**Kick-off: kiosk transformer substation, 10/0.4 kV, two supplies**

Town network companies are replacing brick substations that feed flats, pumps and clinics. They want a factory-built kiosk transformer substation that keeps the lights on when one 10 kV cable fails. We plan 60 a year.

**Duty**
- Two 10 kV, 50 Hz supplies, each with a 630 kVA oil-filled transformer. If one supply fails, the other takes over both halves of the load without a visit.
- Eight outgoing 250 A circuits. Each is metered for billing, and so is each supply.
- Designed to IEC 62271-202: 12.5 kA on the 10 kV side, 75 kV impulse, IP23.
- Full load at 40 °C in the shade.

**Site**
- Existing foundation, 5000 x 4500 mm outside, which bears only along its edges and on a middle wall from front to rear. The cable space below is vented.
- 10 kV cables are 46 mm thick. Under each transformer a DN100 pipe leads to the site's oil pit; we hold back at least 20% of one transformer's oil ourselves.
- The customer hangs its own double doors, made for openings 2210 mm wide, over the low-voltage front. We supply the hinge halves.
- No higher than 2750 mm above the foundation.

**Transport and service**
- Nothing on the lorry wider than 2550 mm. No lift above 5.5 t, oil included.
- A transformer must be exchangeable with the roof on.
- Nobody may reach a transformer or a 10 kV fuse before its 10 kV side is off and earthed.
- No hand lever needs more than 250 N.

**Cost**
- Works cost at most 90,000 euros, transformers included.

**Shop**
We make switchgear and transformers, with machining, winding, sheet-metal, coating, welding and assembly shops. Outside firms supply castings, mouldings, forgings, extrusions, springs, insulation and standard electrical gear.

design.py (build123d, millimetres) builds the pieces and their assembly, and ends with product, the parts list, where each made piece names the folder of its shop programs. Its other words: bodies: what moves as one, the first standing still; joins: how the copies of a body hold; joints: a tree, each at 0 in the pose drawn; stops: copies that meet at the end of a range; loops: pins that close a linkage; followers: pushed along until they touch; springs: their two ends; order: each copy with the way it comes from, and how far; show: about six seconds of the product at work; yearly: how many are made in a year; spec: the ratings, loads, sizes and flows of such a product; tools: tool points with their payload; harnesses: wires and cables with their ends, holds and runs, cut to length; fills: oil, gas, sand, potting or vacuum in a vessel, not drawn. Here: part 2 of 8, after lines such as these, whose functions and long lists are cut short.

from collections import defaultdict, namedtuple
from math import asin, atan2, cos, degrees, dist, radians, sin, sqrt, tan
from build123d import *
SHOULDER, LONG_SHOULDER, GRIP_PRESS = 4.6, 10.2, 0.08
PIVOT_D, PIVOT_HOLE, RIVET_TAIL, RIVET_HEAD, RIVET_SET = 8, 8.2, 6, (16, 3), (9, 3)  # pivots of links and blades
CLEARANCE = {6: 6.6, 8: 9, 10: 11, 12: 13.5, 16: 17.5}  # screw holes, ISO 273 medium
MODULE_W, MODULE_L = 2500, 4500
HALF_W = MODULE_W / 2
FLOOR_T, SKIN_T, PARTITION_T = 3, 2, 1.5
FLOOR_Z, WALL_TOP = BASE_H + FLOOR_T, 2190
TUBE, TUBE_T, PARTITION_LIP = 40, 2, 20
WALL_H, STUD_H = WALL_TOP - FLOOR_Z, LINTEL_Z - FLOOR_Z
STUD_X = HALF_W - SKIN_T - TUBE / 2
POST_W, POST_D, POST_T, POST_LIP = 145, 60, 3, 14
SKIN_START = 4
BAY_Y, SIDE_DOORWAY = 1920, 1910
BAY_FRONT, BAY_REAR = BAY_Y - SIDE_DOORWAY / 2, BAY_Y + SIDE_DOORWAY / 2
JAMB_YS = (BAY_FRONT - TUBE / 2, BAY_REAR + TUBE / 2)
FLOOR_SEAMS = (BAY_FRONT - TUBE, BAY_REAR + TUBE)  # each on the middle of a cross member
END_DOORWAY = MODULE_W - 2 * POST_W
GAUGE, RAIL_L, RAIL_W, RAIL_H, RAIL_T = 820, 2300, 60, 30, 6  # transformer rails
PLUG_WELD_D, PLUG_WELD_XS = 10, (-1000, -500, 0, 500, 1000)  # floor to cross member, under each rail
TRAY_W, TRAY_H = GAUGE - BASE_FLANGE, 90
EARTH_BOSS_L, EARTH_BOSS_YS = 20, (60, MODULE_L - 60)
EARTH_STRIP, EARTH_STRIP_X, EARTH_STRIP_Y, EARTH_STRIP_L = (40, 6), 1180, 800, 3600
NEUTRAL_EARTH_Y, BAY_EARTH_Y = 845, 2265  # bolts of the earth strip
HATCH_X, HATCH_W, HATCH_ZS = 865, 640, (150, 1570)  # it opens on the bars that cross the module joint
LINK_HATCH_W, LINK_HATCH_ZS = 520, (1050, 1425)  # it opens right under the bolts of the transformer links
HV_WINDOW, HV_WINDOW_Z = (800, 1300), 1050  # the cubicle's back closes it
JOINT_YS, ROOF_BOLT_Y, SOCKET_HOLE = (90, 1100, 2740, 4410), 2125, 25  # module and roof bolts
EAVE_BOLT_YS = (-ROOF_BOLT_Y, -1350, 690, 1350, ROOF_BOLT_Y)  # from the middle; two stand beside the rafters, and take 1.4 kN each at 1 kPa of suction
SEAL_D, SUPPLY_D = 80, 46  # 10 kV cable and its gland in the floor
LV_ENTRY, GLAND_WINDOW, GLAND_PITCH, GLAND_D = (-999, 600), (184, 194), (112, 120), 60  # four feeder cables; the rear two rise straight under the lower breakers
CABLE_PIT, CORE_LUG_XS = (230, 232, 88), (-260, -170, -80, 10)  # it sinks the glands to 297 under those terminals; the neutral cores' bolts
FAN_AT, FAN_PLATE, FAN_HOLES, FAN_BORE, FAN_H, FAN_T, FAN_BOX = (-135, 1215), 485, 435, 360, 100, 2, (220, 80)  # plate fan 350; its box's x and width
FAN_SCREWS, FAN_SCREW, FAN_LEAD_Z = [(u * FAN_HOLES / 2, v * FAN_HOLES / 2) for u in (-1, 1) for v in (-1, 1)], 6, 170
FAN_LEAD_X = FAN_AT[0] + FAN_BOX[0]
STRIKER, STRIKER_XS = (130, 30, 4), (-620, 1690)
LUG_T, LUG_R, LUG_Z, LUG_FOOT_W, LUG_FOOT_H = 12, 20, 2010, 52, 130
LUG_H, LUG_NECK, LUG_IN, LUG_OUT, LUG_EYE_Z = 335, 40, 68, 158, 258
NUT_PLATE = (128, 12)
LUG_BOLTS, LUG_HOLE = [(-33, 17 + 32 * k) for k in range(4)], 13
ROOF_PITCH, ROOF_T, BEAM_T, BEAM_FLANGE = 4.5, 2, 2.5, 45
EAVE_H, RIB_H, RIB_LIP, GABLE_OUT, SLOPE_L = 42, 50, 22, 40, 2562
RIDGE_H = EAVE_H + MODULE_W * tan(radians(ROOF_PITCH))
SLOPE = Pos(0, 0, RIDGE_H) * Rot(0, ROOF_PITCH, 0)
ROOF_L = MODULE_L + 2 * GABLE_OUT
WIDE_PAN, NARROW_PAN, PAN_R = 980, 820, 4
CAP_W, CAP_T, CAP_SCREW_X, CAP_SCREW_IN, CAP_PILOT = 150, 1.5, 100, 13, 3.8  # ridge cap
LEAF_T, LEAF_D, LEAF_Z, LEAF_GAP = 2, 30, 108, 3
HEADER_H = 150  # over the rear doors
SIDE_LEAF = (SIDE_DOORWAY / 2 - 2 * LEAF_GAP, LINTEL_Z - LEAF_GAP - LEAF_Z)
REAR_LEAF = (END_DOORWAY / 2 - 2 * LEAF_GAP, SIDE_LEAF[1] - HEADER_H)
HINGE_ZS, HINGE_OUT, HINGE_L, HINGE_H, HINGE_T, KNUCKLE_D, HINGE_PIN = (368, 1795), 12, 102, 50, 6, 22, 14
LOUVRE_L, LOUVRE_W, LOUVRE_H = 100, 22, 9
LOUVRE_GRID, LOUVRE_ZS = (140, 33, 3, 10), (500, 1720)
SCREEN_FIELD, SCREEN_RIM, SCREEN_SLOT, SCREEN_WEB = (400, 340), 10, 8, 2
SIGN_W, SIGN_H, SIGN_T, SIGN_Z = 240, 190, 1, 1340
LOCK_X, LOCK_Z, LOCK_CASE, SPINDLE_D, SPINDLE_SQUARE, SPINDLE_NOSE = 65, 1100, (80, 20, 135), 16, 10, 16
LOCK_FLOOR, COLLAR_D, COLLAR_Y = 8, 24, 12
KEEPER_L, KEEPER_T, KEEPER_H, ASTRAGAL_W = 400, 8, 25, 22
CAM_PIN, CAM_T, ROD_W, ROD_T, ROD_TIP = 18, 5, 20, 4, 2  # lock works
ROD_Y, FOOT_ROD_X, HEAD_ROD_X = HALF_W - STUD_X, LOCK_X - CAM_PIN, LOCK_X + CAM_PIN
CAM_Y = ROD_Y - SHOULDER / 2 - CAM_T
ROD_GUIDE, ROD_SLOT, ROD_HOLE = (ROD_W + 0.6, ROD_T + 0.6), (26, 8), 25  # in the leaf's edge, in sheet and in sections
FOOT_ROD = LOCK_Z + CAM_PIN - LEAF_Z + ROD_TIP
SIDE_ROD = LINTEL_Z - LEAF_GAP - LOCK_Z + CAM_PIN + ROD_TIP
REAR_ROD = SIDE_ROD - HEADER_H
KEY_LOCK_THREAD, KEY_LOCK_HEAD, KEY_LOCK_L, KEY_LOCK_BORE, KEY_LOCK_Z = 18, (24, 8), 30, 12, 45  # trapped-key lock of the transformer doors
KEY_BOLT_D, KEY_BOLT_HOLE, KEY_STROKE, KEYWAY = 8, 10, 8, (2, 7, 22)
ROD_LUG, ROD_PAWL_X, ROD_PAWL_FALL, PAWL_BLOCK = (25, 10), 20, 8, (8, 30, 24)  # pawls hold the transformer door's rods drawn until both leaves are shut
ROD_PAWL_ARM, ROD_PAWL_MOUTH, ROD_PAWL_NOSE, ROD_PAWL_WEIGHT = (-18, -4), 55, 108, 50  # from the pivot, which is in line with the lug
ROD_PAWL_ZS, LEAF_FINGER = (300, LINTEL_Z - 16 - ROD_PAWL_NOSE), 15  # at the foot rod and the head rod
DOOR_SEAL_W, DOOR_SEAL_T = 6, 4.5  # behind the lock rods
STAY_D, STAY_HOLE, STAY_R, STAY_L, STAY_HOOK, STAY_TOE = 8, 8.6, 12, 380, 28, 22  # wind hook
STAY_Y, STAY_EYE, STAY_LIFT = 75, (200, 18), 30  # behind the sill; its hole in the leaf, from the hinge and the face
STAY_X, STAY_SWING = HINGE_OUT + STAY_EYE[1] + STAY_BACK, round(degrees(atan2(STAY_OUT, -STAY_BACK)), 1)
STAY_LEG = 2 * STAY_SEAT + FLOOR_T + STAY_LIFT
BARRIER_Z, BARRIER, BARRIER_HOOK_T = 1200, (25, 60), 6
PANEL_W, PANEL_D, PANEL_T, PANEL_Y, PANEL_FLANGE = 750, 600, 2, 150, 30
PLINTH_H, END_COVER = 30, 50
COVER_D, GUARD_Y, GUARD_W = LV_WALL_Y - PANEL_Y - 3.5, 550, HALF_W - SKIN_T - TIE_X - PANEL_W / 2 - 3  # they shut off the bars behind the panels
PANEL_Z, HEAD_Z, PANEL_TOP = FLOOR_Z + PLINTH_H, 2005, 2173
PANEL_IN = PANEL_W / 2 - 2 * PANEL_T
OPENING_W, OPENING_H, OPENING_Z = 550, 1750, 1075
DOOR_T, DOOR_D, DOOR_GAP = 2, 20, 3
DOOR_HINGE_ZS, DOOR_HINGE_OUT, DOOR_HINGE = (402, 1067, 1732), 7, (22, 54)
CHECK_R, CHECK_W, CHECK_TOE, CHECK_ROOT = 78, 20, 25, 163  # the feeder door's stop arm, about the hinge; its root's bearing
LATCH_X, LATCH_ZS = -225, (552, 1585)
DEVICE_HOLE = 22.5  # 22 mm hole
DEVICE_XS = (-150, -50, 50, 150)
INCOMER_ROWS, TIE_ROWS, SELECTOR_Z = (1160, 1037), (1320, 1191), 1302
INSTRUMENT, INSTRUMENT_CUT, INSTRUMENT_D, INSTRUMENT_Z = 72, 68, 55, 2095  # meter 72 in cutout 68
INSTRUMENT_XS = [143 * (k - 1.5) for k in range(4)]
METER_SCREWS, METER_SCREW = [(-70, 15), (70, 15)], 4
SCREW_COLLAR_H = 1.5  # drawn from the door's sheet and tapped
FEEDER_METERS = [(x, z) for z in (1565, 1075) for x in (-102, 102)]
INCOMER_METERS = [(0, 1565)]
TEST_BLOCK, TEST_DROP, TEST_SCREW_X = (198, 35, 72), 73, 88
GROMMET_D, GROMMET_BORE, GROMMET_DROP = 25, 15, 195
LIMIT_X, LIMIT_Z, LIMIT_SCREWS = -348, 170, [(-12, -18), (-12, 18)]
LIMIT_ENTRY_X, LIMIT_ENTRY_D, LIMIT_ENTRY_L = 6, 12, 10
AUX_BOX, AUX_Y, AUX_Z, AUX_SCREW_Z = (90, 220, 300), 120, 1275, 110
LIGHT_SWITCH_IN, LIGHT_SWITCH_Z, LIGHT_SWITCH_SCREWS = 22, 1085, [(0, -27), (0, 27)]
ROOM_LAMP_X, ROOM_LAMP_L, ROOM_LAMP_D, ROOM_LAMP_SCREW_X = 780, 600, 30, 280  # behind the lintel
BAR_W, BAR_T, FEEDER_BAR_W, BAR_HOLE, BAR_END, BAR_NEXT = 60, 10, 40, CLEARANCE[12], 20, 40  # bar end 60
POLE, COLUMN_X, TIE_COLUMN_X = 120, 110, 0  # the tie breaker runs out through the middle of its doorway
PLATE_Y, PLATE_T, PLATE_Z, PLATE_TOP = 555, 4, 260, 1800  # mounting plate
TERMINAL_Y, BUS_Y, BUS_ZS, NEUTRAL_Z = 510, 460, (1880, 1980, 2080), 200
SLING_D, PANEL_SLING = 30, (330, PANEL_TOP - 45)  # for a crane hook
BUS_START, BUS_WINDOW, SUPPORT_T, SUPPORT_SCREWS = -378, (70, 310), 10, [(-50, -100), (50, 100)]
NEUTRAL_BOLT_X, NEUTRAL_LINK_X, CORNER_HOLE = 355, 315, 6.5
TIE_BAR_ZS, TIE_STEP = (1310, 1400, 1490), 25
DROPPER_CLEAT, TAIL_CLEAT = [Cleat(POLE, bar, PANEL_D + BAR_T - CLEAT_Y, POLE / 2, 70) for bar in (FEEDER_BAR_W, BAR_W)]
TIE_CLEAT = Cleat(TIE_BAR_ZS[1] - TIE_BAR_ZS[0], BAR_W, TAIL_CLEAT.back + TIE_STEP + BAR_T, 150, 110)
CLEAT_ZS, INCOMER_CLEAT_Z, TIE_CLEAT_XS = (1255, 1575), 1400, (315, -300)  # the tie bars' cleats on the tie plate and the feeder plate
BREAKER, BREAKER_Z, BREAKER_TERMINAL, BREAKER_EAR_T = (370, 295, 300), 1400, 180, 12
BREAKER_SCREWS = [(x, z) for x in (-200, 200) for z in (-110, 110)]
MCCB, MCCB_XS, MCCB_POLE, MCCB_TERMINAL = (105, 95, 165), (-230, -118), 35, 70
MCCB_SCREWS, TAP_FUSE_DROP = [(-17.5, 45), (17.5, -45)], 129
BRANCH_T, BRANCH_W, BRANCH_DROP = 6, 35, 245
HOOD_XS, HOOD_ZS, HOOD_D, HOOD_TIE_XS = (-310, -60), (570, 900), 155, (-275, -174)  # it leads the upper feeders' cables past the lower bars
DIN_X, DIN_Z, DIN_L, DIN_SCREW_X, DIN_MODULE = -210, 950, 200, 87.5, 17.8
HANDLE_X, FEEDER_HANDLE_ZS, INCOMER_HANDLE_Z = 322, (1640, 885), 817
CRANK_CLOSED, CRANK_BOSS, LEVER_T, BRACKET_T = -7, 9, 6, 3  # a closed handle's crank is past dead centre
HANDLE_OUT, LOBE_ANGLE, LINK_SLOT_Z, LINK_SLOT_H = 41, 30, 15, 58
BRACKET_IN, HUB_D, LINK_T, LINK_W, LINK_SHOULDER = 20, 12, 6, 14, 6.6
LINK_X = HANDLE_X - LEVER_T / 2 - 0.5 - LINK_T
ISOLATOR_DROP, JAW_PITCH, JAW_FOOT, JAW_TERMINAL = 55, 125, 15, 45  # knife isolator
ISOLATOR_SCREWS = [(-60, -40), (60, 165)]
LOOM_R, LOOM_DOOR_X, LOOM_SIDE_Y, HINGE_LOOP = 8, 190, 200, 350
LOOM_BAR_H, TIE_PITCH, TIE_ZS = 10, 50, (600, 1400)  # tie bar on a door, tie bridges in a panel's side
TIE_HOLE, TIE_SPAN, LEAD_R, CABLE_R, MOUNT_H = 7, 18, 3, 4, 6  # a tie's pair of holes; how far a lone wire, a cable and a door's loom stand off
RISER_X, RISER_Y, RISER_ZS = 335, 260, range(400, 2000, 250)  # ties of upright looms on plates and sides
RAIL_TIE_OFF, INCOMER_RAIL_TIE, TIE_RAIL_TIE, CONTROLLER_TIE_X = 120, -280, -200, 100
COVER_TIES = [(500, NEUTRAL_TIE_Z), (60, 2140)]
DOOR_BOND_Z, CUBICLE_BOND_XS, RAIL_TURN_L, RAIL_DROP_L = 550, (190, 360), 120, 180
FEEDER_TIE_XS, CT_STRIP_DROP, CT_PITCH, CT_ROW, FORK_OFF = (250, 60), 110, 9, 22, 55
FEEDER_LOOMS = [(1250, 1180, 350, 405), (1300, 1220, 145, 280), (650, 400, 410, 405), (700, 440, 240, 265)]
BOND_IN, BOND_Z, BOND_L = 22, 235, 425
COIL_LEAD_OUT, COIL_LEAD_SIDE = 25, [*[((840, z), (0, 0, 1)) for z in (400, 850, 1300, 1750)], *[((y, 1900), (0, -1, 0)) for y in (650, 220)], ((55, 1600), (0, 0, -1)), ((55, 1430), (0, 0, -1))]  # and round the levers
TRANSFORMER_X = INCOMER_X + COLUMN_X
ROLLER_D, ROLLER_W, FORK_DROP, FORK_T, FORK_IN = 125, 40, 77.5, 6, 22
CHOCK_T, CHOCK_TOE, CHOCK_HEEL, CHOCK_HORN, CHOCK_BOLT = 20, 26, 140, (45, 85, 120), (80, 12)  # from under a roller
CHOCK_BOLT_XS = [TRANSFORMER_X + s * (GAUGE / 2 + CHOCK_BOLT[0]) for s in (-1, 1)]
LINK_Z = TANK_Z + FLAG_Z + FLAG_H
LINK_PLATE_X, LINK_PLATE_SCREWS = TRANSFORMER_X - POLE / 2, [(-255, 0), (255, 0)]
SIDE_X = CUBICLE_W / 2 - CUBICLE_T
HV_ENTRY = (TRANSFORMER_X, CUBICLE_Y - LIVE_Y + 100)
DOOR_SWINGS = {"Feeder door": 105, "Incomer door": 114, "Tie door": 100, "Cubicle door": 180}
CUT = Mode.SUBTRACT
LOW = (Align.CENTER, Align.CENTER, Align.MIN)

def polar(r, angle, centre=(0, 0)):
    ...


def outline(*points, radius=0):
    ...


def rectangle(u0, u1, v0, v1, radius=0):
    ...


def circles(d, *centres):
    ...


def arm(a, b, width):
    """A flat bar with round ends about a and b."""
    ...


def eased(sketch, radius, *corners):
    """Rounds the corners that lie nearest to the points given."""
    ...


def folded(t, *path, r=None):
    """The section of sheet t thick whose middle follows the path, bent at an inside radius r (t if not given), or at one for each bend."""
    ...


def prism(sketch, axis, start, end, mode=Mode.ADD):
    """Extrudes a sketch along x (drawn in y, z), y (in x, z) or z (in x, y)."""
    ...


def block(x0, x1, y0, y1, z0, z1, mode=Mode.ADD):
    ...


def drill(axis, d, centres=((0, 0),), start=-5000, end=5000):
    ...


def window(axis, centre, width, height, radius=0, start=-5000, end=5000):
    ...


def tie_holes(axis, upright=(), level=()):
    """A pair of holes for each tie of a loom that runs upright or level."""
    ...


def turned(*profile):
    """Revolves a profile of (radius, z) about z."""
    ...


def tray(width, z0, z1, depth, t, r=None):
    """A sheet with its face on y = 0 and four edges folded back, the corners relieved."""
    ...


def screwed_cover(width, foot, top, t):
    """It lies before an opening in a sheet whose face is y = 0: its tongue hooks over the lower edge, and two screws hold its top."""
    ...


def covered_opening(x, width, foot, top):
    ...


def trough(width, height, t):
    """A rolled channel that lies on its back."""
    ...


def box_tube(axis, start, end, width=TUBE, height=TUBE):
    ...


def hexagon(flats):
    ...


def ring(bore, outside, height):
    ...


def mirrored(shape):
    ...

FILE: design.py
def make_cable_pit():
    """It hangs under the floor, within the base's height; rim and corners are seal-welded."""
    width, length, depth = CABLE_PIT
    with BuildPart() as part:
        tray(width, -length / 2, length / 2, depth, FLOOR_T)
        window("y", (0, 0), *GLAND_WINDOW, 20)
    return part.part


def sill_holes(width):
    """For a doorway's lock rod and its two stays; y is 0 on the wall's face."""
    with BuildSketch() as sketch:
        with Locations((FOOT_ROD_X, ROD_Y)):
            Rectangle(*ROD_SLOT)
        with Locations(*[(s * (width / 2 - x), STAY_Y) for s in (-1, 1) for x in (STAY_X, STAY_X + STAY_L)]):
            Circle(STAY_HOLE / 2)
    return sketch.sketch


def make_bay_floor():
    with BuildPart() as part:
        Box(MODULE_W, FLOOR_SEAMS[1] - FLOOR_SEAMS[0], FLOOR_T, align=LOW)
        window("z", (0, 0), RAIL_L - 60, TRAY_W - 60, 20)
        drill("z", PLUG_WELD_D, [(x, s * GAUGE / 2) for x in PLUG_WELD_XS for s in (-1, 1)])
        drill("z", PLUG_WELD_D, [(s * EARTH_STRIP_X, BAY_EARTH_Y - BAY_Y) for s in (-1, 1)])
        for d, spots in ((FAN_BORE, [(0, 0)]), (FAN_SCREW, FAN_SCREWS)):
            drill("z", d, [(FAN_AT[0] + x, FAN_AT[1] + y - BAY_Y) for x, y in spots])
        for side in (-1, 1):
            prism(Pos(side * HALF_W, 0) * Rot(0, 0, 90 * side) * sill_holes(SIDE_DOORWAY), "z", 0, FLOOR_T, CUT)
    return part.part


def make_hv_floor():
    with BuildPart() as part:
        block(-HALF_W, HALF_W, 0, MODULE_L - FLOOR_SEAMS[1], 0, FLOOR_T)
        drill("z", SEAL_D, [(HV_ENTRY[0], HV_ENTRY[1] - FLOOR_SEAMS[1])])
        prism(Pos(0, MODULE_L - FLOOR_SEAMS[1]) * Rot(0, 0, 180) * sill_holes(END_DOORWAY), "z", 0, FLOOR_T, CUT)
    return part.part


def make_transformer_rail():
    with BuildPart() as part:
        prism(trough(RAIL_W, RAIL_H, RAIL_T), "x", -RAIL_L / 2, RAIL_L / 2)
        drill("y", CLEARANCE[10], [(x, RAIL_T + CHOCK_BOLT[1]) for x in CHOCK_BOLT_XS])
    return part.part


def wedge():
    """It lies against one flange of a rail, and its horn holds the roller down; x is 0 under the roller."""
    (tip, back, height), flange, axle = CHOCK_HORN, RAIL_T - RAIL_W / 2, ROLLER_D / 2
    blank = outline((CHOCK_TOE, 0), (CHOCK_HEEL, 0), (CHOCK_HEEL, RAIL_H), (back, height), (tip, height), (tip, axle), (CHOCK_TOE, axle))
    prism(eased(blank, 10, (CHOCK_HEEL, RAIL_H), (back, height)) - circles(ROLLER_D, (0, axle)), "y", flange, flange + CHOCK_T)


def make_rail_stop():
    with BuildPart() as part:
        wedge()
    return part.part


def make_chock():
    with BuildPart() as part:
        wedge()
        drill("y", 10, [CHOCK_BOLT])
    return part.part


def make_bay_fan():
    (box_x, box), half = FAN_BOX, FAN_PLATE / 2
    with BuildPart() as part:
        prism(rectangle(-half, half, -half, half, 10), "z", 0, FAN_T)
        prism(circles(FAN_BORE + 2 * FAN_T), "z", 0, FAN_H)
        block(box_x - box / 2 + 4, box_x + box / 2, -box / 2, box / 2, FAN_T, FAN_H)
        drill("z", FAN_BORE, end=FAN_H - FAN_T)
        with BuildSketch(Plane.XY.offset(FAN_H)):
            with GridLocations(12, 0, FAN_BORE // 12 - 1, 1):
                Rectangle(9, FAN_BORE)
            Circle(FAN_BORE / 2, mode=Mode.INTERSECT)
        extrude(amount=-FAN_T, mode=CUT)
        prism(circles(100), "z", 15, FAN_H)
        with Locations((0, 0, FAN_H / 2)), PolarLocations(105, 5):
            Box(130, 60, 2, rotation=(30, 0, 0))
        drill("z", 8, FAN_SCREWS)
    return part.part


def make_earth_boss():
    return ring(10, 30, EARTH_BOSS_L)


def make_earth_strip():
    with BuildPart() as part:
        block(-EARTH_STRIP[0] / 2, EARTH_STRIP[0] / 2, 0, EARTH_STRIP_L, 0, EARTH_STRIP[1])
        drill("z", 8, [(0, y - EARTH_STRIP_Y) for y in (NEUTRAL_EARTH_Y, BAY_EARTH_Y)])
    return part.part


# ---- Walls
def corner_post(hand):
    """Folded post with a rebate for the doors, which ends under the lintel; x is 0 at the middle of its face."""
    mid = POST_T / 2
    wall, jamb, rebate = SKIN_T + mid - POST_W / 2, POST_W / 2 - mid, LEAF_D + 1 + mid
    path = [(wall + 30, POST_D - mid), (wall, POST_D - mid), (wall, mid), (jamb, mid), (jamb, rebate), (POST_W / 2 + POST_LIP, rebate)]
    with BuildPart() as part:
        prism(folded(POST_T, *[(hand * x, y) for x, y in path]), "z", 0, WALL_H)
        window("z", (hand * POST_W / 2, LEAF_D + POST_T), 2 * POST_LIP, 5 * POST_T, start=STUD_H)
        drill("y", LUG_HOLE, [(x, LUG_Z - FLOOR_Z + z) for x, z in LUG_BOLTS], 0, POST_T)
        drill("y", 4, [(hand * (LIGHT_SWITCH_IN - POST_W / 2), LIGHT_SWITCH_Z - FLOOR_Z + z) for _, z in LIGHT_SWITCH_SCREWS], POST_D - POST_T, POST_D)
        drill("y", 6, [(hand * (BOND_IN - POST_W / 2), BOND_Z - FLOOR_Z)], POST_D - POST_T, POST_D)
        drill("y", TIE_HOLE, [(hand * (LIGHT_SWITCH_IN - POST_W / 2), z - FLOOR_Z) for z in RISER_ZS[4:]], POST_D - POST_T, POST_D)
    return part.part


def make_left_post():
    return corner_post(1)


def make_right_post():
    return corner_post(-1)


def make_lug_nut_plate():
    """It spans the post, and leads the lift into both its flanges."""
    width, thick = NUT_PLATE
    with BuildPart() as part:
        block(-width / 2, width / 2, 0, thick, 0, LUG_FOOT_H)
        drill("y", 12, LUG_BOLTS)
    return part.part


def make_lifting_lug():
    """Bent from plate; the eye stands clear of the gable."""
    root, eye = LUG_T + LUG_R, -(LUG_IN + LUG_OUT) / 2
    with BuildPart() as part:
        prism(folded(LUG_T, (-LUG_FOOT_W, -LUG_T / 2), (LUG_T / 2, -LUG_T / 2), (LUG_T / 2, -LUG_NECK), r=LUG_R), "z", 0, LUG_FOOT_H)
        prism(outline((-root, 0), (-root, LUG_FOOT_H), (-LUG_NECK, LUG_FOOT_H), (-LUG_IN, 165), (-LUG_IN, LUG_H), (-LUG_OUT, LUG_H), (-LUG_OUT, 108), (-55, 0)), "x", 0, LUG_T)
        fillet(part.edges().filter_by(Axis.X).group_by(Axis.Z)[-1], 10)
        prism(arm((eye, LUG_EYE_Z - 18), (eye, LUG_EYE_Z + 18), 40), "x", 0, LUG_T, CUT)
        drill("y", LUG_HOLE, LUG_BOLTS)
    return part.part


def make_stud():
    with BuildPart() as part:
        box_tube("z", 0, STUD_H)
    return part.part


def make_lintel():
    with BuildPart() as part:
        box_tube("x", -END_DOORWAY / 2, END_DOORWAY / 2)
        drill("y", 4, [(ROOM_LAMP_X + s * ROOM_LAMP_SCREW_X, 0) for s in (-1, 1)], start=0)
    return part.part


def make_top_rail():
    with BuildPart() as part:
        box_tube("y", POST_D, MODULE_L - POST_D)
        drill("x", CLEARANCE[12], [(y, 0) for y in JOINT_YS])
        for d, end in ((CLEARANCE[10], TUBE), (SOCKET_HOLE, 0)):
            drill("z", d, [(0, MODULE_L / 2 + y) for y in EAVE_BOLT_YS], end=end)
        drill("z", ROD_HOLE, [(0, BAY_Y + s * HEAD_ROD_X) for s in (-1, 1)], end=0)
    return part.part


def skin(start, end, inner=False):
    block(-SKIN_T / 2, SKIN_T / 2, 0, end - start, 0, WALL_H)
    if inner:
        drill("x", CLEARANCE[12], [(y - start, WALL_H - TUBE / 2) for y in JOINT_YS if start < y < end])


def make_front_skin():
    with BuildPart() as part:
        skin(SKIN_START, BAY_FRONT)
    return part.part


def make_rear_skin():
    with BuildPart() as part:
        skin(BAY_REAR, MODULE_L - SKIN_START)
    return part.part


def make_inner_front_skin():
    """With windows for the tie links and the neutral link"""
    y = PANEL_Y + PANEL_D + 60 - SKIN_START
    with BuildPart() as part:
        skin(SKIN_START, JAMB_YS[1], inner=True)
        window("x", (y, TIE_BAR_ZS[1] - FLOOR_Z), 160, 330, 10)
        window("x", (y, NEUTRAL_Z - FLOOR_Z), 160, 150, 10)
    return part.part


def make_inner_rear_skin():
    with BuildPart() as part:
        skin(JAMB_YS[1], MODULE_L - SKIN_START, inner=True)
    return part.part


def partition(way):
    """Welded to a stud of each wall, it ties the two together; its top is folded toward the transformer, as a stiffening channel."""
    mid, top, half = PARTITION_T / 2, WALL_H - PARTITION_T / 2, STUD_X - TUBE / 2
    block(SKIN_T - HALF_W, HALF_W - SKIN_T, 0, PARTITION_T, 0, STUD_H - 1)
    prism(folded(PARTITION_T, (mid, 0), (mid, top), (mid + way * TUBE, top), (mid + way * TUBE, WALL_H - PARTITION_LIP), r=2 * PARTITION_T), "x", -half, half)
    for side in (-1, 1):
        window("y", (side * EARTH_STRIP_X, 0), EARTH_STRIP[0] + 2, 2 * EARTH_STRIP[1] + 2)


def lv_partition(outer):
    z = LINK_Z + BAR_T / 2 - FLOOR_Z
    with BuildPart() as part:
        partition(1)
        window("y", (LINK_PLATE_X, z), 470, 70, 10)
        drill("y", CLEARANCE[8], [(LINK_PLATE_X + x, z + dz) for x, dz in LINK_PLATE_SCREWS])
        drill("y", GROMMET_D, [(FAN_LEAD_X, FAN_LEAD_Z - FLOOR_Z)])
        covered_opening(-outer * HATCH_X, HATCH_W, *[edge - FLOOR_Z for edge in HATCH_ZS])
        covered_opening(LINK_PLATE_X, LINK_HATCH_W, *[edge - FLOOR_Z for edge in LINK_HATCH_ZS])
    return part.part


def make_left_lv_partition():
    return lv_partition(-1)


def make_right_lv_partition():
    return lv_partition(1)


def make_joint_hatch():
    with BuildPart() as part:
        screwed_cover(HATCH_W, *HATCH_ZS, PARTITION_T)
    return part.part


def make_link_hatch():
    with BuildPart() as part:
        screwed_cover(LINK_HATCH_W, *LINK_HATCH_ZS, PARTITION_T)
    return part.part


def make_hv_partition():
    with BuildPart() as part:
        partition(-1)
        window("y", (TRANSFORMER_X, HV_WINDOW_Z), *HV_WINDOW, 20)
        drill("y", GROMMET_D, [(TRANSFORMER_X - SIDE_X - COIL_LEAD_OUT, FAN_LEAD_Z - FLOOR_Z)])
    return part.part


def make_rear_header():
    """The leaves shut against its lip, and the lock rod enters its notch."""
    mid = SKIN_T / 2
    with BuildPart() as part:
        prism(folded(SKIN_T, (LEAF_D + mid, -KEEPER_H), (LEAF_D + mid, mid), (mid, mid), (mid, HEADER_H - mid), (TUBE, HEADER_H - mid), r=[LEAF_GAP, PAN_R, PAN_R]), "x", -END_DOORWAY / 2, END_DOORWAY / 2)
        for side in (-1, 1):
            window("z", (side * END_DOORWAY / 2, TUBE), 2 * POST_LIP + 2, 28)
        window("z", (HEAD_ROD_X, ROD_Y + LEAF_D / 2), ROD_SLOT[0], ROD_SLOT[1] + LEAF_D, end=SKIN_T)
    return part.part


def make_door_keeper():
    """The leaves shut against it."""
    with BuildPart() as part:
        block(-KEEPER_L / 2, KEEPER_L / 2, 0, KEEPER_T, 0, KEEPER_H)
    return part.part


def make_striker():
    with BuildPart() as part:
        Box(*STRIKER, align=LOW)
        window("z", (0, 0), 30, 10, 2)
    return part.part


def make_barrier_hook():
    (thick, high), half = BARRIER, BARRIER_HOOK_T / 2
    with BuildPart() as part:
        block(-half, half, 0, thick + 45, -20, high)
        block(-half, half, 25, thick + 26, 0, high, CUT)
    return part.part


def make_barrier():
    with BuildPart() as part:
        Box(SIDE_DOORWAY - 2, *BARRIER, align=LOW)
    return part.part


# ---- Roof: x runs from the ridge to the eave, z is 0 on the top frame
def on_slope(along, up=0):
    point = (SLOPE * Pos(along, 0, up)).position
    return point.X, point.Z


def deck(x):
    return RIDGE_H - x * tan(radians(ROOF_PITCH))


def roof_pan(width):
    """Both edges stand up and turn in; two of them, seal-welded, are a rib."""
    half, low, top = (width - ROOF_T) / 2, ROOF_T / 2, RIB_H - ROOF_T / 2
    lip = width / 2 - RIB_LIP
    with BuildPart() as part:
        prism(folded(ROOF_T, (-lip, top), (-half, top), (-half, low), (half, low), (half, top), (lip, top), r=PAN_R), "x", BEAM_T, SLOPE_L)
        drill("z", CAP_PILOT, [(CAP_SCREW_X, s * (width / 2 - CAP_SCREW_IN)) for s in (-1, 1)], RIB_H - ROOF_T, RIB_H)
    return part.part


def make_wide_roof_pan():
    return roof_pan(WIDE_PAN)


def make_narrow_roof_pan():
    return roof_pan(NARROW_PAN)


def make_right_gable():
    mid, neck, corner = ROOF_T / 2, RIB_H - 8, MODULE_W + 5
    with BuildPart() as part:
        prism(outline((0, ROOF_T + PAN_R), (corner, ROOF_T + PAN_R), (corner, deck(corner)), on_slope(SLOPE_L), on_slope(SLOPE_L, neck), (0, RIDGE_H + neck / cos(radians(ROOF_PITCH)))), "y", -ROOF_T, 0)
        prism(folded(ROOF_T, (-mid, 10), (-mid, mid), (GABLE_OUT + TUBE, mid), r=PAN_R), "x", BEAM_FLANGE + 1, MODULE_W - BEAM_FLANGE - 1)
        extrude(SLOPE * (Plane.YZ * folded(ROOF_T, (-mid, neck - 2), (-mid, RIB_H - mid), (-RIB_LIP, RIB_H - mid), r=PAN_R)), SLOPE_L, dir=Plane(SLOPE).x_dir)
    return part.part


def make_left_gable():
    return mirrored(make_right_gable())


def make_eave_beam():
    """Holed for either module."""
    mid = BEAM_T / 2
    under = mid / cos(radians(ROOF_PITCH))
    with BuildPart() as part:
        prism(folded(BEAM_T, (-BEAM_FLANGE, mid), (-mid, mid), (-mid, deck(MODULE_W - mid) - under), (-30, deck(MODULE_W - 30) - under), r=2 * BEAM_T), "y", -ROOF_L / 2, ROOF_L / 2)
        drill("z", CLEARANCE[10], [(STUD_X - HALF_W, s * y) for s in (-1, 1) for y in EAVE_BOLT_YS if y > 0], 0, BEAM_T)
    return part.part


def make_ridge_beam():
    mid = BEAM_T / 2
    with BuildPart() as part:
        prism(folded(BEAM_T, (BEAM_FLANGE, mid), (mid, mid), (mid, RIDGE_H + RIB_H - 2)), "y", -ROOF_L / 2, ROOF_L / 2)
        drill("z", CLEARANCE[10], [(HALF_W - STUD_X, s * ROOF_BOLT_Y) for s in (-1, 1)])
    return part.part


def make_rafter():
    inner, outer, web = BEAM_FLANGE, MODULE_W - BEAM_FLANGE, MODULE_W - BEAM_T
    tongue = [(outer, BEAM_T), (web - 5, BEAM_T), (web, 8), (web, EAVE_H - 10), (outer, EAVE_H - 10)]
    with BuildPart() as part:
        prism(outline((inner, 0), (outer, 0), *tongue, (outer, deck(outer)), (BEAM_T, deck(BEAM_T)), (BEAM_T, 8), (8, BEAM_T), (inner, BEAM_T)), "y", -ROOF_T / 2, ROOF_T / 2)
    return part.part


def cap_screw_ys():
    return [CAP_SCREW_IN - ROOF_L / 2, 2 * WIDE_PAN + CAP_SCREW_IN - ROOF_L / 2, 3 * WIDE_PAN + CAP_SCREW_IN - ROOF_L / 2, ROOF_L / 2 - CAP_SCREW_IN]


def make_ridge_cap():
    x, z = on_slope(CAP_W, RIB_H + CAP_T / 2)
    with BuildPart() as part:
        prism(folded(CAP_T, (-x, z), (0, z + x * tan(radians(ROOF_PITCH))), (x, z), r=PAN_R), "y", -ROOF_L / 2, ROOF_L / 2)
        with Locations(*[Rot(0, 0, 90 - 90 * side) * SLOPE * Pos(CAP_SCREW_X, side * y, RIB_H) for side in (-1, 1) for y in cap_screw_ys()]):
            Cylinder(3, 4 * CAP_T, mode=CUT)
    return part.part


# ---- Outer doors: the face is on y = 0, z is 0 at the lower edge
def louvre_hood():
    with BuildPart() as part:
        prism(outline((0, -LOUVRE_W / 2), (0, LOUVRE_W / 2), (-LOUVRE_H, -LOUVRE_W / 2)), "x", -LOUVRE_L / 2, LOUVRE_L / 2)
        prism(outline((-LOUVRE_L / 2, 0), (0, -LOUVRE_L / 2), (LOUVRE_L / 2, 0)), "z", -LOUVRE_W, LOUVRE_W, Mode.INTERSECT)
    return part.part


def louvre_spots(y=0):
    return [(spot.position.X, y, z - LEAF_Z + spot.position.Y) for z in LOUVRE_ZS for spot in GridLocations(*LOUVRE_GRID)]


def leaf(size, louvres=False, lock=False):
    """A leaf with a lock hangs on its right edge. The other hangs on its left, and has a lip behind the first, which so traps it."""
    (width, height), hand = size, 1 if lock else -1
    hood, hinge = louvre_hood(), width / 2 + LEAF_GAP
    with BuildPart() as part:
        tray(width, 0, height, LEAF_D, LEAF_T)
        if louvres:
            with Locations(*louvre_spots()):
                add(hood)
            with Locations(*louvre_spots(LEAF_T)):
                add(hood, mode=CUT)
        drill("z", STAY_HOLE + 1.4, [(hand * (hinge - STAY_EYE[0]), STAY_EYE[1])], end=LEAF_T)
        if lock:
            drill("y", SPINDLE_D + 1, [(LOCK_X - hinge, LOCK_Z - LEAF_Z)])
            window("z", (FOOT_ROD_X - hinge, ROD_Y), *ROD_GUIDE, end=LEAF_T)
            window("z", (HEAD_ROD_X - hinge, ROD_Y), *ROD_GUIDE, start=height - LEAF_T)
            drill("y", KEY_LOCK_THREAD + 1, [(HEAD_ROD_X - hinge, LOCK_Z + KEY_LOCK_Z - LEAF_Z)])
        else:
            edge, lip = (width - LEAF_T) / 2, LEAF_D + LEAF_T / 2
            block(width / 2 - LEAF_T, width / 2, LEAF_D - 2 * LEAF_T, LEAF_D, 0, height, CUT)
            prism(folded(LEAF_T, (edge, LEAF_D / 2), (edge, lip), (width / 2 + ASTRAGAL_W, lip)), "z", KEEPER_H, height - KEEPER_H)
    return part.part


def make_side_main_leaf():
    return leaf(SIDE_LEAF, louvres=True, lock=True)


def make_side_second_leaf():
    return leaf(SIDE_LEAF, louvres=True)


def make_rear_main_leaf():
    return leaf(REAR_LEAF, lock=True)


def make_rear_second_leaf():
    return leaf(REAR_LEAF)


def make_louvre_screen():
    """Behind both fields of a leaf; it keeps animals out."""
    (width, height), pitch = SCREEN_FIELD, SCREEN_SLOT + SCREEN_WEB
    half, past = width / 2 + SCREEN_RIM, height / 2 + SCREEN_RIM
    with BuildPart() as part:
        with BuildSketch(Plane.XZ):
            add(rectangle(-half, half, LOUVRE_ZS[0] - past, LOUVRE_ZS[1] + past))
            with Locations(*[(0, z) for z in LOUVRE_ZS]), GridLocations(pitch, 0, width // pitch, 1):
                Rectangle(SCREEN_SLOT, height, mode=CUT)
        extrude(amount=-1)
    return part.part


def make_warning_sign():
    with BuildPart() as part:
        prism(outline((-SIGN_W / 2, 0), (SIGN_W / 2, 0), (0, SIGN_H), radius=6), "y", -SIGN_T, 0)
    return part.part


def make_flag_hinge(hand, pin):
    """One half of a weld-on lift-off hinge, about its axis."""
    with BuildPart() as part:
        Cylinder(KNUCKLE_D / 2, HINGE_H if pin else HINGE_H + 15, align=LOW)
        block(*sorted((0, hand * HINGE_L)), HINGE_OUT - HINGE_T, HINGE_OUT, 0 if pin else 2, HINGE_H - 2 if pin else HINGE_H)
        if pin:
            prism(circles(HINGE_PIN - 0.2), "z", HINGE_H, HINGE_H + 40)
        else:
            drill("z", HINGE_PIN, start=0, end=HINGE_H + 2)
    return part.part


def lock_pocket():
    """Gives the spindle's nose a quarter turn."""
    with BuildSketch() as sketch:
        Circle(COLLAR_D / 2 + 0.5)
        for nose in ((0, SPINDLE_NOSE), (SPINDLE_NOSE, 0)):
            add(arm((0, 0), nose, 8.1))
        add(circles(2 * SPINDLE_NOSE + 8.1) & rectangle(0, 30, 0, 30))
        fillet([sketch.vertices().sort_by_distance(corner)[0] for corner in ((-4, COLLAR_D / 2, 0), (COLLAR_D / 2, -4, 0))], 6.5)
    return sketch.sketch


def make_keyed_lock_case():
    """With a seat for the key lock, before the head rod."""
    (width, depth, height), spot, (head_d, head_h) = LOCK_CASE, [(CAM_PIN, KEY_LOCK_Z)], KEY_LOCK_HEAD
    with BuildPart() as part:
        prism(rectangle(-width / 2, width / 2, -height / 2, height / 2, 6), "y", -depth, 0)
        drill("y", SPINDLE_D)
        prism(lock_pocket(), "y", -depth, -LOCK_FLOOR, CUT)
        drill("y", KEY_LOCK_THREAD, spot)
        drill("y", head_d + 1, spot, end=head_h - depth)
    return part.part


def make_key_lock():
    """The body of a push lock, for a pin spanner; z is 0 under its head."""
    head_d, head_h = KEY_LOCK_HEAD
    with BuildPart() as part:
        prism(circles(KEY_LOCK_THREAD), "z", -KEY_LOCK_L, 0)
        prism(circles(head_d), "z", 0, head_h)
        drill("z", KEY_LOCK_BORE)
        drill("z", 3, [(s * KEY_LOCK_THREAD / 2, 0) for s in (-1, 1)], start=head_h / 2)
    return part.part


def make_key_bolt():
    """The lock's cylinder and bolt, drawn back. A trapped key comes out only while they are pushed in."""
    (thick, wide, deep), top = KEYWAY, KEY_LOCK_HEAD[1] + KEY_STROKE
    with BuildPart() as part:
        prism(circles(KEY_LOCK_BORE - 0.1), "z", KEY_STROKE - KEY_LOCK_L, top)
        prism(circles(KEY_BOLT_D), "z", -KEY_LOCK_L, 0)
        chamfer(part.edges().sort_by(Axis.Z)[0], 1)
        window("z", (0, 0), thick, wide, start=top - deep)
    return part.part


def make_interlock_key():
    """z is 0 at its shoulder."""
    thick, wide, deep = KEYWAY
    half = thick / 2 - 0.05
    with BuildPart() as part:
        prism(rectangle(0.05 - wide / 2, wide / 2 - 0.05, -deep, 0), "x", -half, half)
        prism(rectangle(-12, 12, 0, 22, 7), "x", -half, half)
        drill("x", 5, [(0, 16)])
    return part.part


def spindle_collar():
    with BuildSketch() as sketch:
        Circle(COLLAR_D / 2)
        add(arm((0, 0), (0, SPINDLE_NOSE), 8))
        fillet([sketch.vertices().sort_by_distance((x, COLLAR_D / 2, 0))[0] for x in (-4, 4)], 6.5)
    return sketch.sketch


def spindle_square():
    half = SPINDLE_SQUARE / 2 - 0.05
    return rectangle(-half, half, -half, half)


def make_lock_spindle():
    """Turned by a square key."""
    with BuildPart() as part:
        prism(circles(SPINDLE_D - 0.1), "y", -COLLAR_Y, CAM_Y)
        prism(spindle_collar(), "y", -COLLAR_Y, -LOCK_FLOOR - 0.2)
        prism(spindle_square(), "y", -LOCK_CASE[1], CAM_Y + CAM_T)
        drill("y", 6, start=CAM_Y - 10, end=CAM_Y + CAM_T)
    return part.part


def make_lock_cam():
    pins = [(-CAM_PIN, -CAM_PIN), (CAM_PIN, CAM_PIN)]
    with BuildPart() as part:
        prism(arm(*pins, 18), "y", 0, CAM_T)
        prism(circles(28), "y", 0, CAM_T)
        window("y", (0, 0), SPINDLE_SQUARE, SPINDLE_SQUARE)
        drill("y", 6, pins)
    return part.part


def lock_rod(length, keyed=False, pawl_z=None):
    """A pawl takes the lug on its edge."""
    half = ROD_W / 2
    with BuildPart() as part:
        prism(outline((-half, 0), (half, 0), (half, length - ROD_TIP), (half - ROD_TIP, length), (ROD_TIP - half, length), (-half, length - ROD_TIP)), "y", -ROD_T / 2, ROD_T / 2)
        prism(circles(ROD_W), "y", -ROD_T / 2, ROD_T / 2)
        drill("y", PIVOT_D)
        if keyed:
            drill("y", KEY_BOLT_HOLE, [(0, KEY_LOCK_Z - CAM_PIN)])
        if pawl_z:
            (reach, high), z = ROD_LUG, abs(pawl_z + ROD_PAWL_MOUTH - LOCK_Z) + CAM_PIN
            block(*sorted((0, reach if keyed else -reach)), -ROD_T / 2, ROD_T / 2, z - high / 2, z + high / 2)
    return part.part


def make_foot_rod():
    return lock_rod(FOOT_ROD)


def make_side_foot_rod():
    return lock_rod(FOOT_ROD, pawl_z=ROD_PAWL_ZS[0])


def make_side_head_rod():
    return lock_rod(SIDE_ROD, keyed=True, pawl_z=ROD_PAWL_ZS[1])


def make_rear_head_rod():
    return lock_rod(REAR_ROD, keyed=True)


def make_rod_pawl():
    """Its weight tips its mouth over the drawn rod's lug, till its heel meets the leaf. Only a push on its nose frees the rod; the origin is in its eye."""
    (back, face), fall, play = ROD_PAWL_ARM, radians(ROD_PAWL_FALL), ROD_LUG[1] / 2 + 2
    width, heel = face - back, (ROD_Y - LEAF_T + back * cos(fall)) / sin(fall)
    with BuildSketch() as blank:
        add(outline((back, -heel), (ROD_PAWL_WEIGHT, -2 * heel), (ROD_PAWL_WEIGHT, 10), (face, 10), (face, ROD_PAWL_NOSE), (back, ROD_PAWL_NOSE)))
        add(arm((back + width / 2, ROD_PAWL_NOSE), (LEAF_D - ROD_Y - width / 2, ROD_PAWL_NOSE), width))
        add(Rot(0, 0, ROD_PAWL_FALL) * rectangle(-ROD_T / 2 - 1, ROD_W, ROD_PAWL_MOUTH - play, ROD_PAWL_MOUTH + play), mode=CUT)
    with BuildPart() as part:
        prism(blank.sketch, "x", -ROD_T / 2, ROD_T / 2)
        drill("x", PIVOT_D)
    return part.part


def make_pawl_block():
    """Welded inside the leaf; the origin is on the pawl's pivot."""
    thick, deep, high = PAWL_BLOCK
    with BuildPart() as part:
        block(SHOULDER / 2, SHOULDER / 2 + thick, LEAF_T - ROD_Y, LEAF_T - ROD_Y + deep, -high / 2, high / 2)
        drill("x", 6)
    return part.part


def make_leaf_finger():
    """Welded behind the second leaf's lip; it reaches the nose of the foot rod's pawl."""
    lip, tip, half = LEAF_D + LEAF_T, FOOT_ROD_X + ROD_PAWL_X, LEAF_FINGER / 2
    with BuildPart() as part:
        block(0, tip + 10, lip, lip + LEAF_FINGER, -half, half)
        block(tip - 10, tip + 10, LEAF_D, lip, -half, half)
    return part.part


def wind_hook(*foot):
    with BuildPart() as part:
        with BuildLine(Plane.XZ):
            FilletPolyline((STAY_L, -STAY_HOOK), (STAY_L, 0), (0, 0), *foot, radius=STAY_R)
        with BuildSketch(Plane((STAY_L, 0, -STAY_HOOK))):
            Circle(STAY_D / 2)
        sweep()
    return part.part


def make_door_stay():
    """It turns on its leg, whose toe is bent over under the sill; the hook drops into the open leaf."""
    return wind_hook((0, -STAY_LEG), (STAY_TOE, -STAY_LEG))


def make_door_seal(width, height):
    """One strip along both jambs and the head; the leaves' edges squeeze it."""
    with BuildPart() as part:
        block(-width / 2, width / 2, 0, DOOR_SEAL_W, 0, height)
        window("y", (0, 0), width - 2 * DOOR_SEAL_T, 2 * (height - DOOR_SEAL_T))
    return part.part


# ---- Low-voltage panels: sheets have z = 0 at their lower edge, doors at their middle
def facing(width, height):
    """A front sheet with both upright edges folded back."""
    half = (width - PANEL_T) / 2
    prism(folded(PANEL_T, (-half, PANEL_FLANGE), (-half, PANEL_T / 2), (half, PANEL_T / 2), (half, PANEL_FLANGE)), "z", 0, height)

def panel_front(handle_zs=(), limit_switch=True):
    with BuildPart() as part:
        facing(PANEL_W, HEAD_Z - PANEL_Z - 1)
        window("y", (0, OPENING_Z - PANEL_Z), OPENING_W, OPENING_H, 2)
        for z in handle_zs:
            window("y", (LINK_X + LINK_T / 2, z + LINK_SLOT_Z - PANEL_Z), 10, LINK_SLOT_H + 4, 2)
        if limit_switch:
            drill("y", 4, [(LIMIT_X + x, LIMIT_Z + z - PANEL_Z) for x, z in LIMIT_SCREWS])
            drill("y", LIMIT_ENTRY_D + 0.5, [(LIMIT_X + LIMIT_ENTRY_X, LIMIT_Z - PANEL_Z)])
    return part.part


def make_feeder_front():
    return panel_front(FEEDER_HANDLE_ZS, limit_switch=False)


def make_incomer_front():
    return panel_front([INCOMER_HANDLE_Z])


def make_tie_front():
    return panel_front()


def make_plain_head():
    with BuildPart() as part:
        facing(PANEL_W, PANEL_TOP - HEAD_Z)
    return part.part


def make_instrument_head():
    with BuildPart() as part:
        facing(PANEL_W, PANEL_TOP - HEAD_Z)
        for x in INSTRUMENT_XS:
            window("y", (x, INSTRUMENT_Z - HEAD_Z), INSTRUMENT_CUT, INSTRUMENT_CUT)
    return part.part


def tie_bridges(axis, across, foot):
    for z in range(*TIE_ZS, TIE_PITCH):
        window(axis, (across, z + TIE_PITCH / 2 - foot), 10, TIE_PITCH - 14, 2)


def make_left_panel_side():
    """x is 0 on its inner face."""
    mid, bus = PANEL_T / 2, (BUS_Y + BAR_T / 2, BUS_ZS[1] - PANEL_Z)
    with BuildPart() as part:
        prism(folded(PANEL_T, (-mid, 3 * PANEL_T), (-mid, PANEL_D - mid), (PANEL_FLANGE, PANEL_D - mid)), "z", 2 * PANEL_T, PANEL_TOP - PANEL_Z)
        prism(folded(PANEL_T, (-mid, PANEL_FLANGE), (-mid, mid), (PANEL_FLANGE, mid)), "y", 3 * PANEL_T, PANEL_D - 2 * PANEL_T)
        window("x", bus, *BUS_WINDOW, 8)
        drill("x", SLING_D, [(PANEL_SLING[0], PANEL_SLING[1] - PANEL_Z)])
        drill("x", 5.5, [(bus[0] + y, bus[1] + z) for y, z in SUPPORT_SCREWS])
        drill("x", 4, [(LOOM_SIDE_Y, DOOR_BOND_Z - PANEL_Z)])
        drill("y", CLEARANCE[8], [(PANEL_IN - NEUTRAL_BOLT_X, NEUTRAL_Z - PANEL_Z)])
        tie_bridges("x", LOOM_SIDE_Y, PANEL_Z)
        tie_holes("x", [(RISER_Y, z - PANEL_Z) for z in RISER_ZS], [(RISER_Y, LIMIT_Z - PANEL_Z)])
    return part.part


def make_right_panel_side():
    return mirrored(make_left_panel_side())


def make_end_cover():
    mid = PANEL_T / 2
    with BuildPart() as part:
        prism(folded(PANEL_T, (0, mid), (END_COVER - mid, mid), (END_COVER - mid, COVER_D - mid), (0, COVER_D - mid)), "z", 0, PANEL_TOP - PANEL_Z)
        drill("x", 5.5, [(AUX_Y, AUX_Z - PANEL_Z + s * AUX_SCREW_Z) for s in (-1, 1)])
        tie_holes("x", [(RISER_Y, z - PANEL_Z) for z in RISER_ZS], [(y, z - PANEL_Z) for y, z in COVER_TIES])
    return part.part


def make_tie_guard():
    """Between the tie panel and the wall."""
    with BuildPart() as part:
        facing(GUARD_W, STUD_H)
    return part.part


def plinth(length):
    with BuildPart() as part:
        box_tube("x", 0, length, height=PLINTH_H)
    return part.part


def make_long_plinth():
    return plinth(3 * PANEL_W)


def make_short_plinth():
    return plinth(2 * PANEL_W + END_COVER)


def door_stop(opening_h):
    """The door shuts on it and the cams turn behind it; x is 0 at the opening's edge."""
    mid = PANEL_T / 2
    with BuildPart() as part:
        prism(folded(PANEL_T, (-25, PANEL_T + mid), (-4, PANEL_T + mid), (-4, DOOR_D + mid), (18, DOOR_D + mid)), "z", 20 - opening_h / 2, opening_h / 2 - 20)
    return part.part


def make_door_stop():
    return door_stop(OPENING_H)


def mccb_z(handle_z):
    return handle_z - ISOLATOR_DROP - JAW_TERMINAL - BRANCH_DROP - MCCB_TERMINAL


def mounting_plate(window_z, ties, handle_zs=(), rail_x=None, column=COLUMN_X, cleat_zs=CLEAT_ZS, tie_cleat_xs=()):
    """A plate with a DIN rail also takes an air breaker."""
    half, mid = PANEL_IN - PLATE_T / 2, PLATE_T / 2
    prism(folded(PLATE_T, (-half, PANEL_FLANGE), (-half, mid), (half, mid), (half, PANEL_FLANGE)), "z", 0, PLATE_TOP - PLATE_Z)
    window("y", (column, window_z - PLATE_Z), 340, 120, 10)
    tie_holes("y", [(s * RISER_X, z - PLATE_Z) for s in (-1, 1) for z in RISER_ZS[:-1]], [(x, z - PLATE_Z) for x, z in ties])
    for s in (-1, 1):
        drill("y", 8, [(column + s * TAIL_CLEAT.bolt_x, z - PLATE_Z) for z in cleat_zs] + [(x, TIE_BAR_ZS[1] + s * TIE_CLEAT.bolt_x - PLATE_Z) for x in tie_cleat_xs])
    for z in handle_zs:
        drill("y", 8, [(column + x, z - ISOLATOR_DROP + dz - PLATE_Z) for x, dz in ISOLATOR_SCREWS])
    if rail_x is not None:
        drill("y", 5, [(rail_x + s * DIN_SCREW_X, DIN_Z - PLATE_Z) for s in (-1, 1)])
        drill("y", 8, [(column + x, BREAKER_Z + z - PLATE_Z) for x, z in BREAKER_SCREWS])


def make_feeder_plate():
    with BuildPart() as part:
        mounting_plate(FEEDER_HANDLE_ZS[1] + 200, [(x, loom[1]) for x in FEEDER_TIE_XS for loom in FEEDER_LOOMS], FEEDER_HANDLE_ZS, tie_cleat_xs=TIE_CLEAT_XS[1:])
        drill("y", 5, [(x + dx, mccb_z(z) + dz - PLATE_Z) for z in FEEDER_HANDLE_ZS for x in MCCB_XS for dx, dz in MCCB_SCREWS])
    return part.part


def make_cable_hood():
    """Covers the lower branch bars; the upper feeders' cables are strapped to its face. y is 0 on the mounting plate."""
    (foot, top), mid = HOOD_ZS, PLATE_T / 2
    with BuildPart() as part:
        prism(folded(PLATE_T, (-mid, top + PANEL_FLANGE), (-mid, top), (mid - HOOD_D, top - HOOD_D / 2), (mid - HOOD_D, foot)), "x", *HOOD_XS)
        drill("y", TIE_HOLE + 2, [(x + s * TIE_PITCH / 2, foot + z) for x in HOOD_TIE_XS for s in (-1, 1) for z in (30, 200)])
    return part.part


def make_incomer_plate():
    with BuildPart() as part:
        mounting_plate(INCOMER_HANDLE_Z - 185, [(INCOMER_RAIL_TIE, DIN_Z + s * RAIL_TIE_OFF) for s in (-1, 1)], [INCOMER_HANDLE_Z], DIN_X, cleat_zs=[INCOMER_CLEAT_Z])
    return part.part


def make_tie_plate():
    with BuildPart() as part:
        mounting_plate(BREAKER_Z - 270, [(TIE_RAIL_TIE, DIN_Z + RAIL_TIE_OFF)], rail_x=0, column=TIE_COLUMN_X, tie_cleat_xs=TIE_CLEAT_XS[:1])
        tie_holes("y", [(s * CONTROLLER_TIE_X, z - PLATE_Z) for s in (-1, 1) for z in RISER_ZS[:2]])
    return part.part


def panel_door(meters=(), devices=(), latch_zs=LATCH_ZS, middle=OPENING_Z, height=OPENING_H):
    half = height / 2 - DOOR_GAP
    tray(OPENING_W - 2 * DOOR_GAP, -half, half, DOOR_D, DOOR_T)
    drill("y", DEVICE_HOLE, [(x, z - middle) for x, z in [*devices, *((LATCH_X, z) for z in latch_zs)]])
    for x, z in meters:
        drill("y", GROMMET_D, [(x, z - GROMMET_DROP - OPENING_Z)])


def meter_screws(meters):
    """Where meters and test blocks are screwed to their door."""
    offsets = METER_SCREWS + [(s * TEST_SCREW_X, -TEST_DROP) for s in (-1, 1)]
    return [(x + dx, z + dz - OPENING_Z) for x, z in meters for dx, dz in offsets]


def meter_door(meters, devices, collars):
    with BuildPart() as part:
        panel_door(meters, devices)
        if collars:
            prism(circles(METER_SCREW + DOOR_T, *meter_screws(meters)), "y", DOOR_T, DOOR_T + SCREW_COLLAR_H)
            drill("y", METER_SCREW, meter_screws(meters))
    return part.part


def device_spots(rows):
    """Four lamps over three buttons."""
    return [(x, rows[0]) for x in DEVICE_XS] + [(x, rows[1]) for x in DEVICE_XS[:3]]


def make_feeder_door(collars=True):
    return meter_door(FEEDER_METERS, (), collars)


def make_incomer_door(collars=True):
    return meter_door(INCOMER_METERS, [*device_spots(INCOMER_ROWS), (0, SELECTOR_Z)], collars)


def make_tie_door():
    with BuildPart() as part:
        panel_door(devices=device_spots(TIE_ROWS))
    return part.part


def make_loom_bar():
    """Stands off a door's inside and takes the cable ties and the earth lead; z is 0 at the lead's screw."""
    low, high, foot, face = -30, TIE_ZS[1] + 5 - DOOR_BOND_Z, DOOR_T / 2, LOOM_BAR_H - DOOR_T / 2
    with BuildPart() as part:
        prism(folded(DOOR_T, (foot, low - 40), (foot, low - 15), (face, low), (face, high), (foot, high + 15), (foot, high + 40)), "x", -15, 15)
        tie_bridges("y", 0, DOOR_BOND_Z)
        drill("y", 4)
    return part.part


def make_door_check():
    """Welded under the door's top edge; its toe catches behind the check bar before a meter can reach a handle. It lies as with the door open."""
    mid, toe, knee = -BRACKET_T / 2, DOOR_HINGE_OUT + PANEL_T + TUBE + BRACKET_T / 2, (-CHECK_R, -CHECK_R / 2)
    with BuildPart() as part:
        prism(folded(BRACKET_T, (knee[1], mid), (toe, mid), (toe, CHECK_TOE)), "x", -CHECK_R - CHECK_W / 2, CHECK_W / 2 - CHECK_R)
        prism(arm(knee, polar(CHECK_R, CHECK_ROOT + DOOR_SWINGS["Feeder door"]), CHECK_W), "z", -BRACKET_T, 0)
    return part.part


def make_check_bar():
    """Backs the front over the feeder door, from side to side."""
    with BuildPart() as part:
        box_tube("x", -PANEL_IN, PANEL_IN)
    return part.part


def make_frame_hinge():
    """The fixed half of a butt hinge, with both outer knuckles and the pin."""
    width, height = DOOR_HINGE
    with BuildPart() as part:
        Cylinder(6, height)
        block(2, width, 2, DOOR_HINGE_OUT, -height / 2, height / 2)
        Cylinder(6.5, 24.2, mode=CUT)
        Cylinder(2.95, height)
    return part.part


def make_door_hinge():
    width, height = DOOR_HINGE
    with BuildPart() as part:
        block(-width, -2, 2, DOOR_HINGE_OUT, -height / 2, height / 2)
        Cylinder(6.5, height, mode=CUT)
        block(-8, -2, 2, DOOR_HINGE_OUT, -12, 12)
        Cylinder(6, 24)
        drill("z", 6)
    return part.part


# ---- Door fittings: z points out of the door, from its face
def make_latch_body():
    """Snaps into the door."""
    with BuildPart() as part:
        turned((5, -DOOR_D), (11, -DOOR_D), (11, -8), (11.75, -DOOR_T), (11, -DOOR_T), (11, 0), (14, 0), (13, 5), (8, 5), (8, -2), (5, -2))
    return part.part


def make_latch_cam():
    """Quarter-turn insert with its tongue."""
    behind = DOOR_D + PANEL_T
    with BuildPart() as part:
        turned((0, -behind), (8, -behind), (8, -DOOR_D - 0.1), (4.95, -DOOR_D - 0.1), (4.95, -2), (0, -2))
        block(-3, 3, -3, 3, -2, 4)
        prism(arm((0, 0), (-35, 0), 18), "z", -behind - 3, -behind)
    return part.part


def make_ring_nut():
    with BuildPart() as part:
        prism(hexagon(27), "z", 0, 5)
        drill("z", 22)
    return part.part


def make_lamp():
    with BuildPart() as part:
        turned((0, -48), (10, -48), (10, -20), (11, -20), (11, 0), (14.5, 0), (14.5, 5), (13, 5), (13, 15), (0, 15))
        fillet(part.edges().sort_by(Axis.Z)[-1], 6)
    return part.part
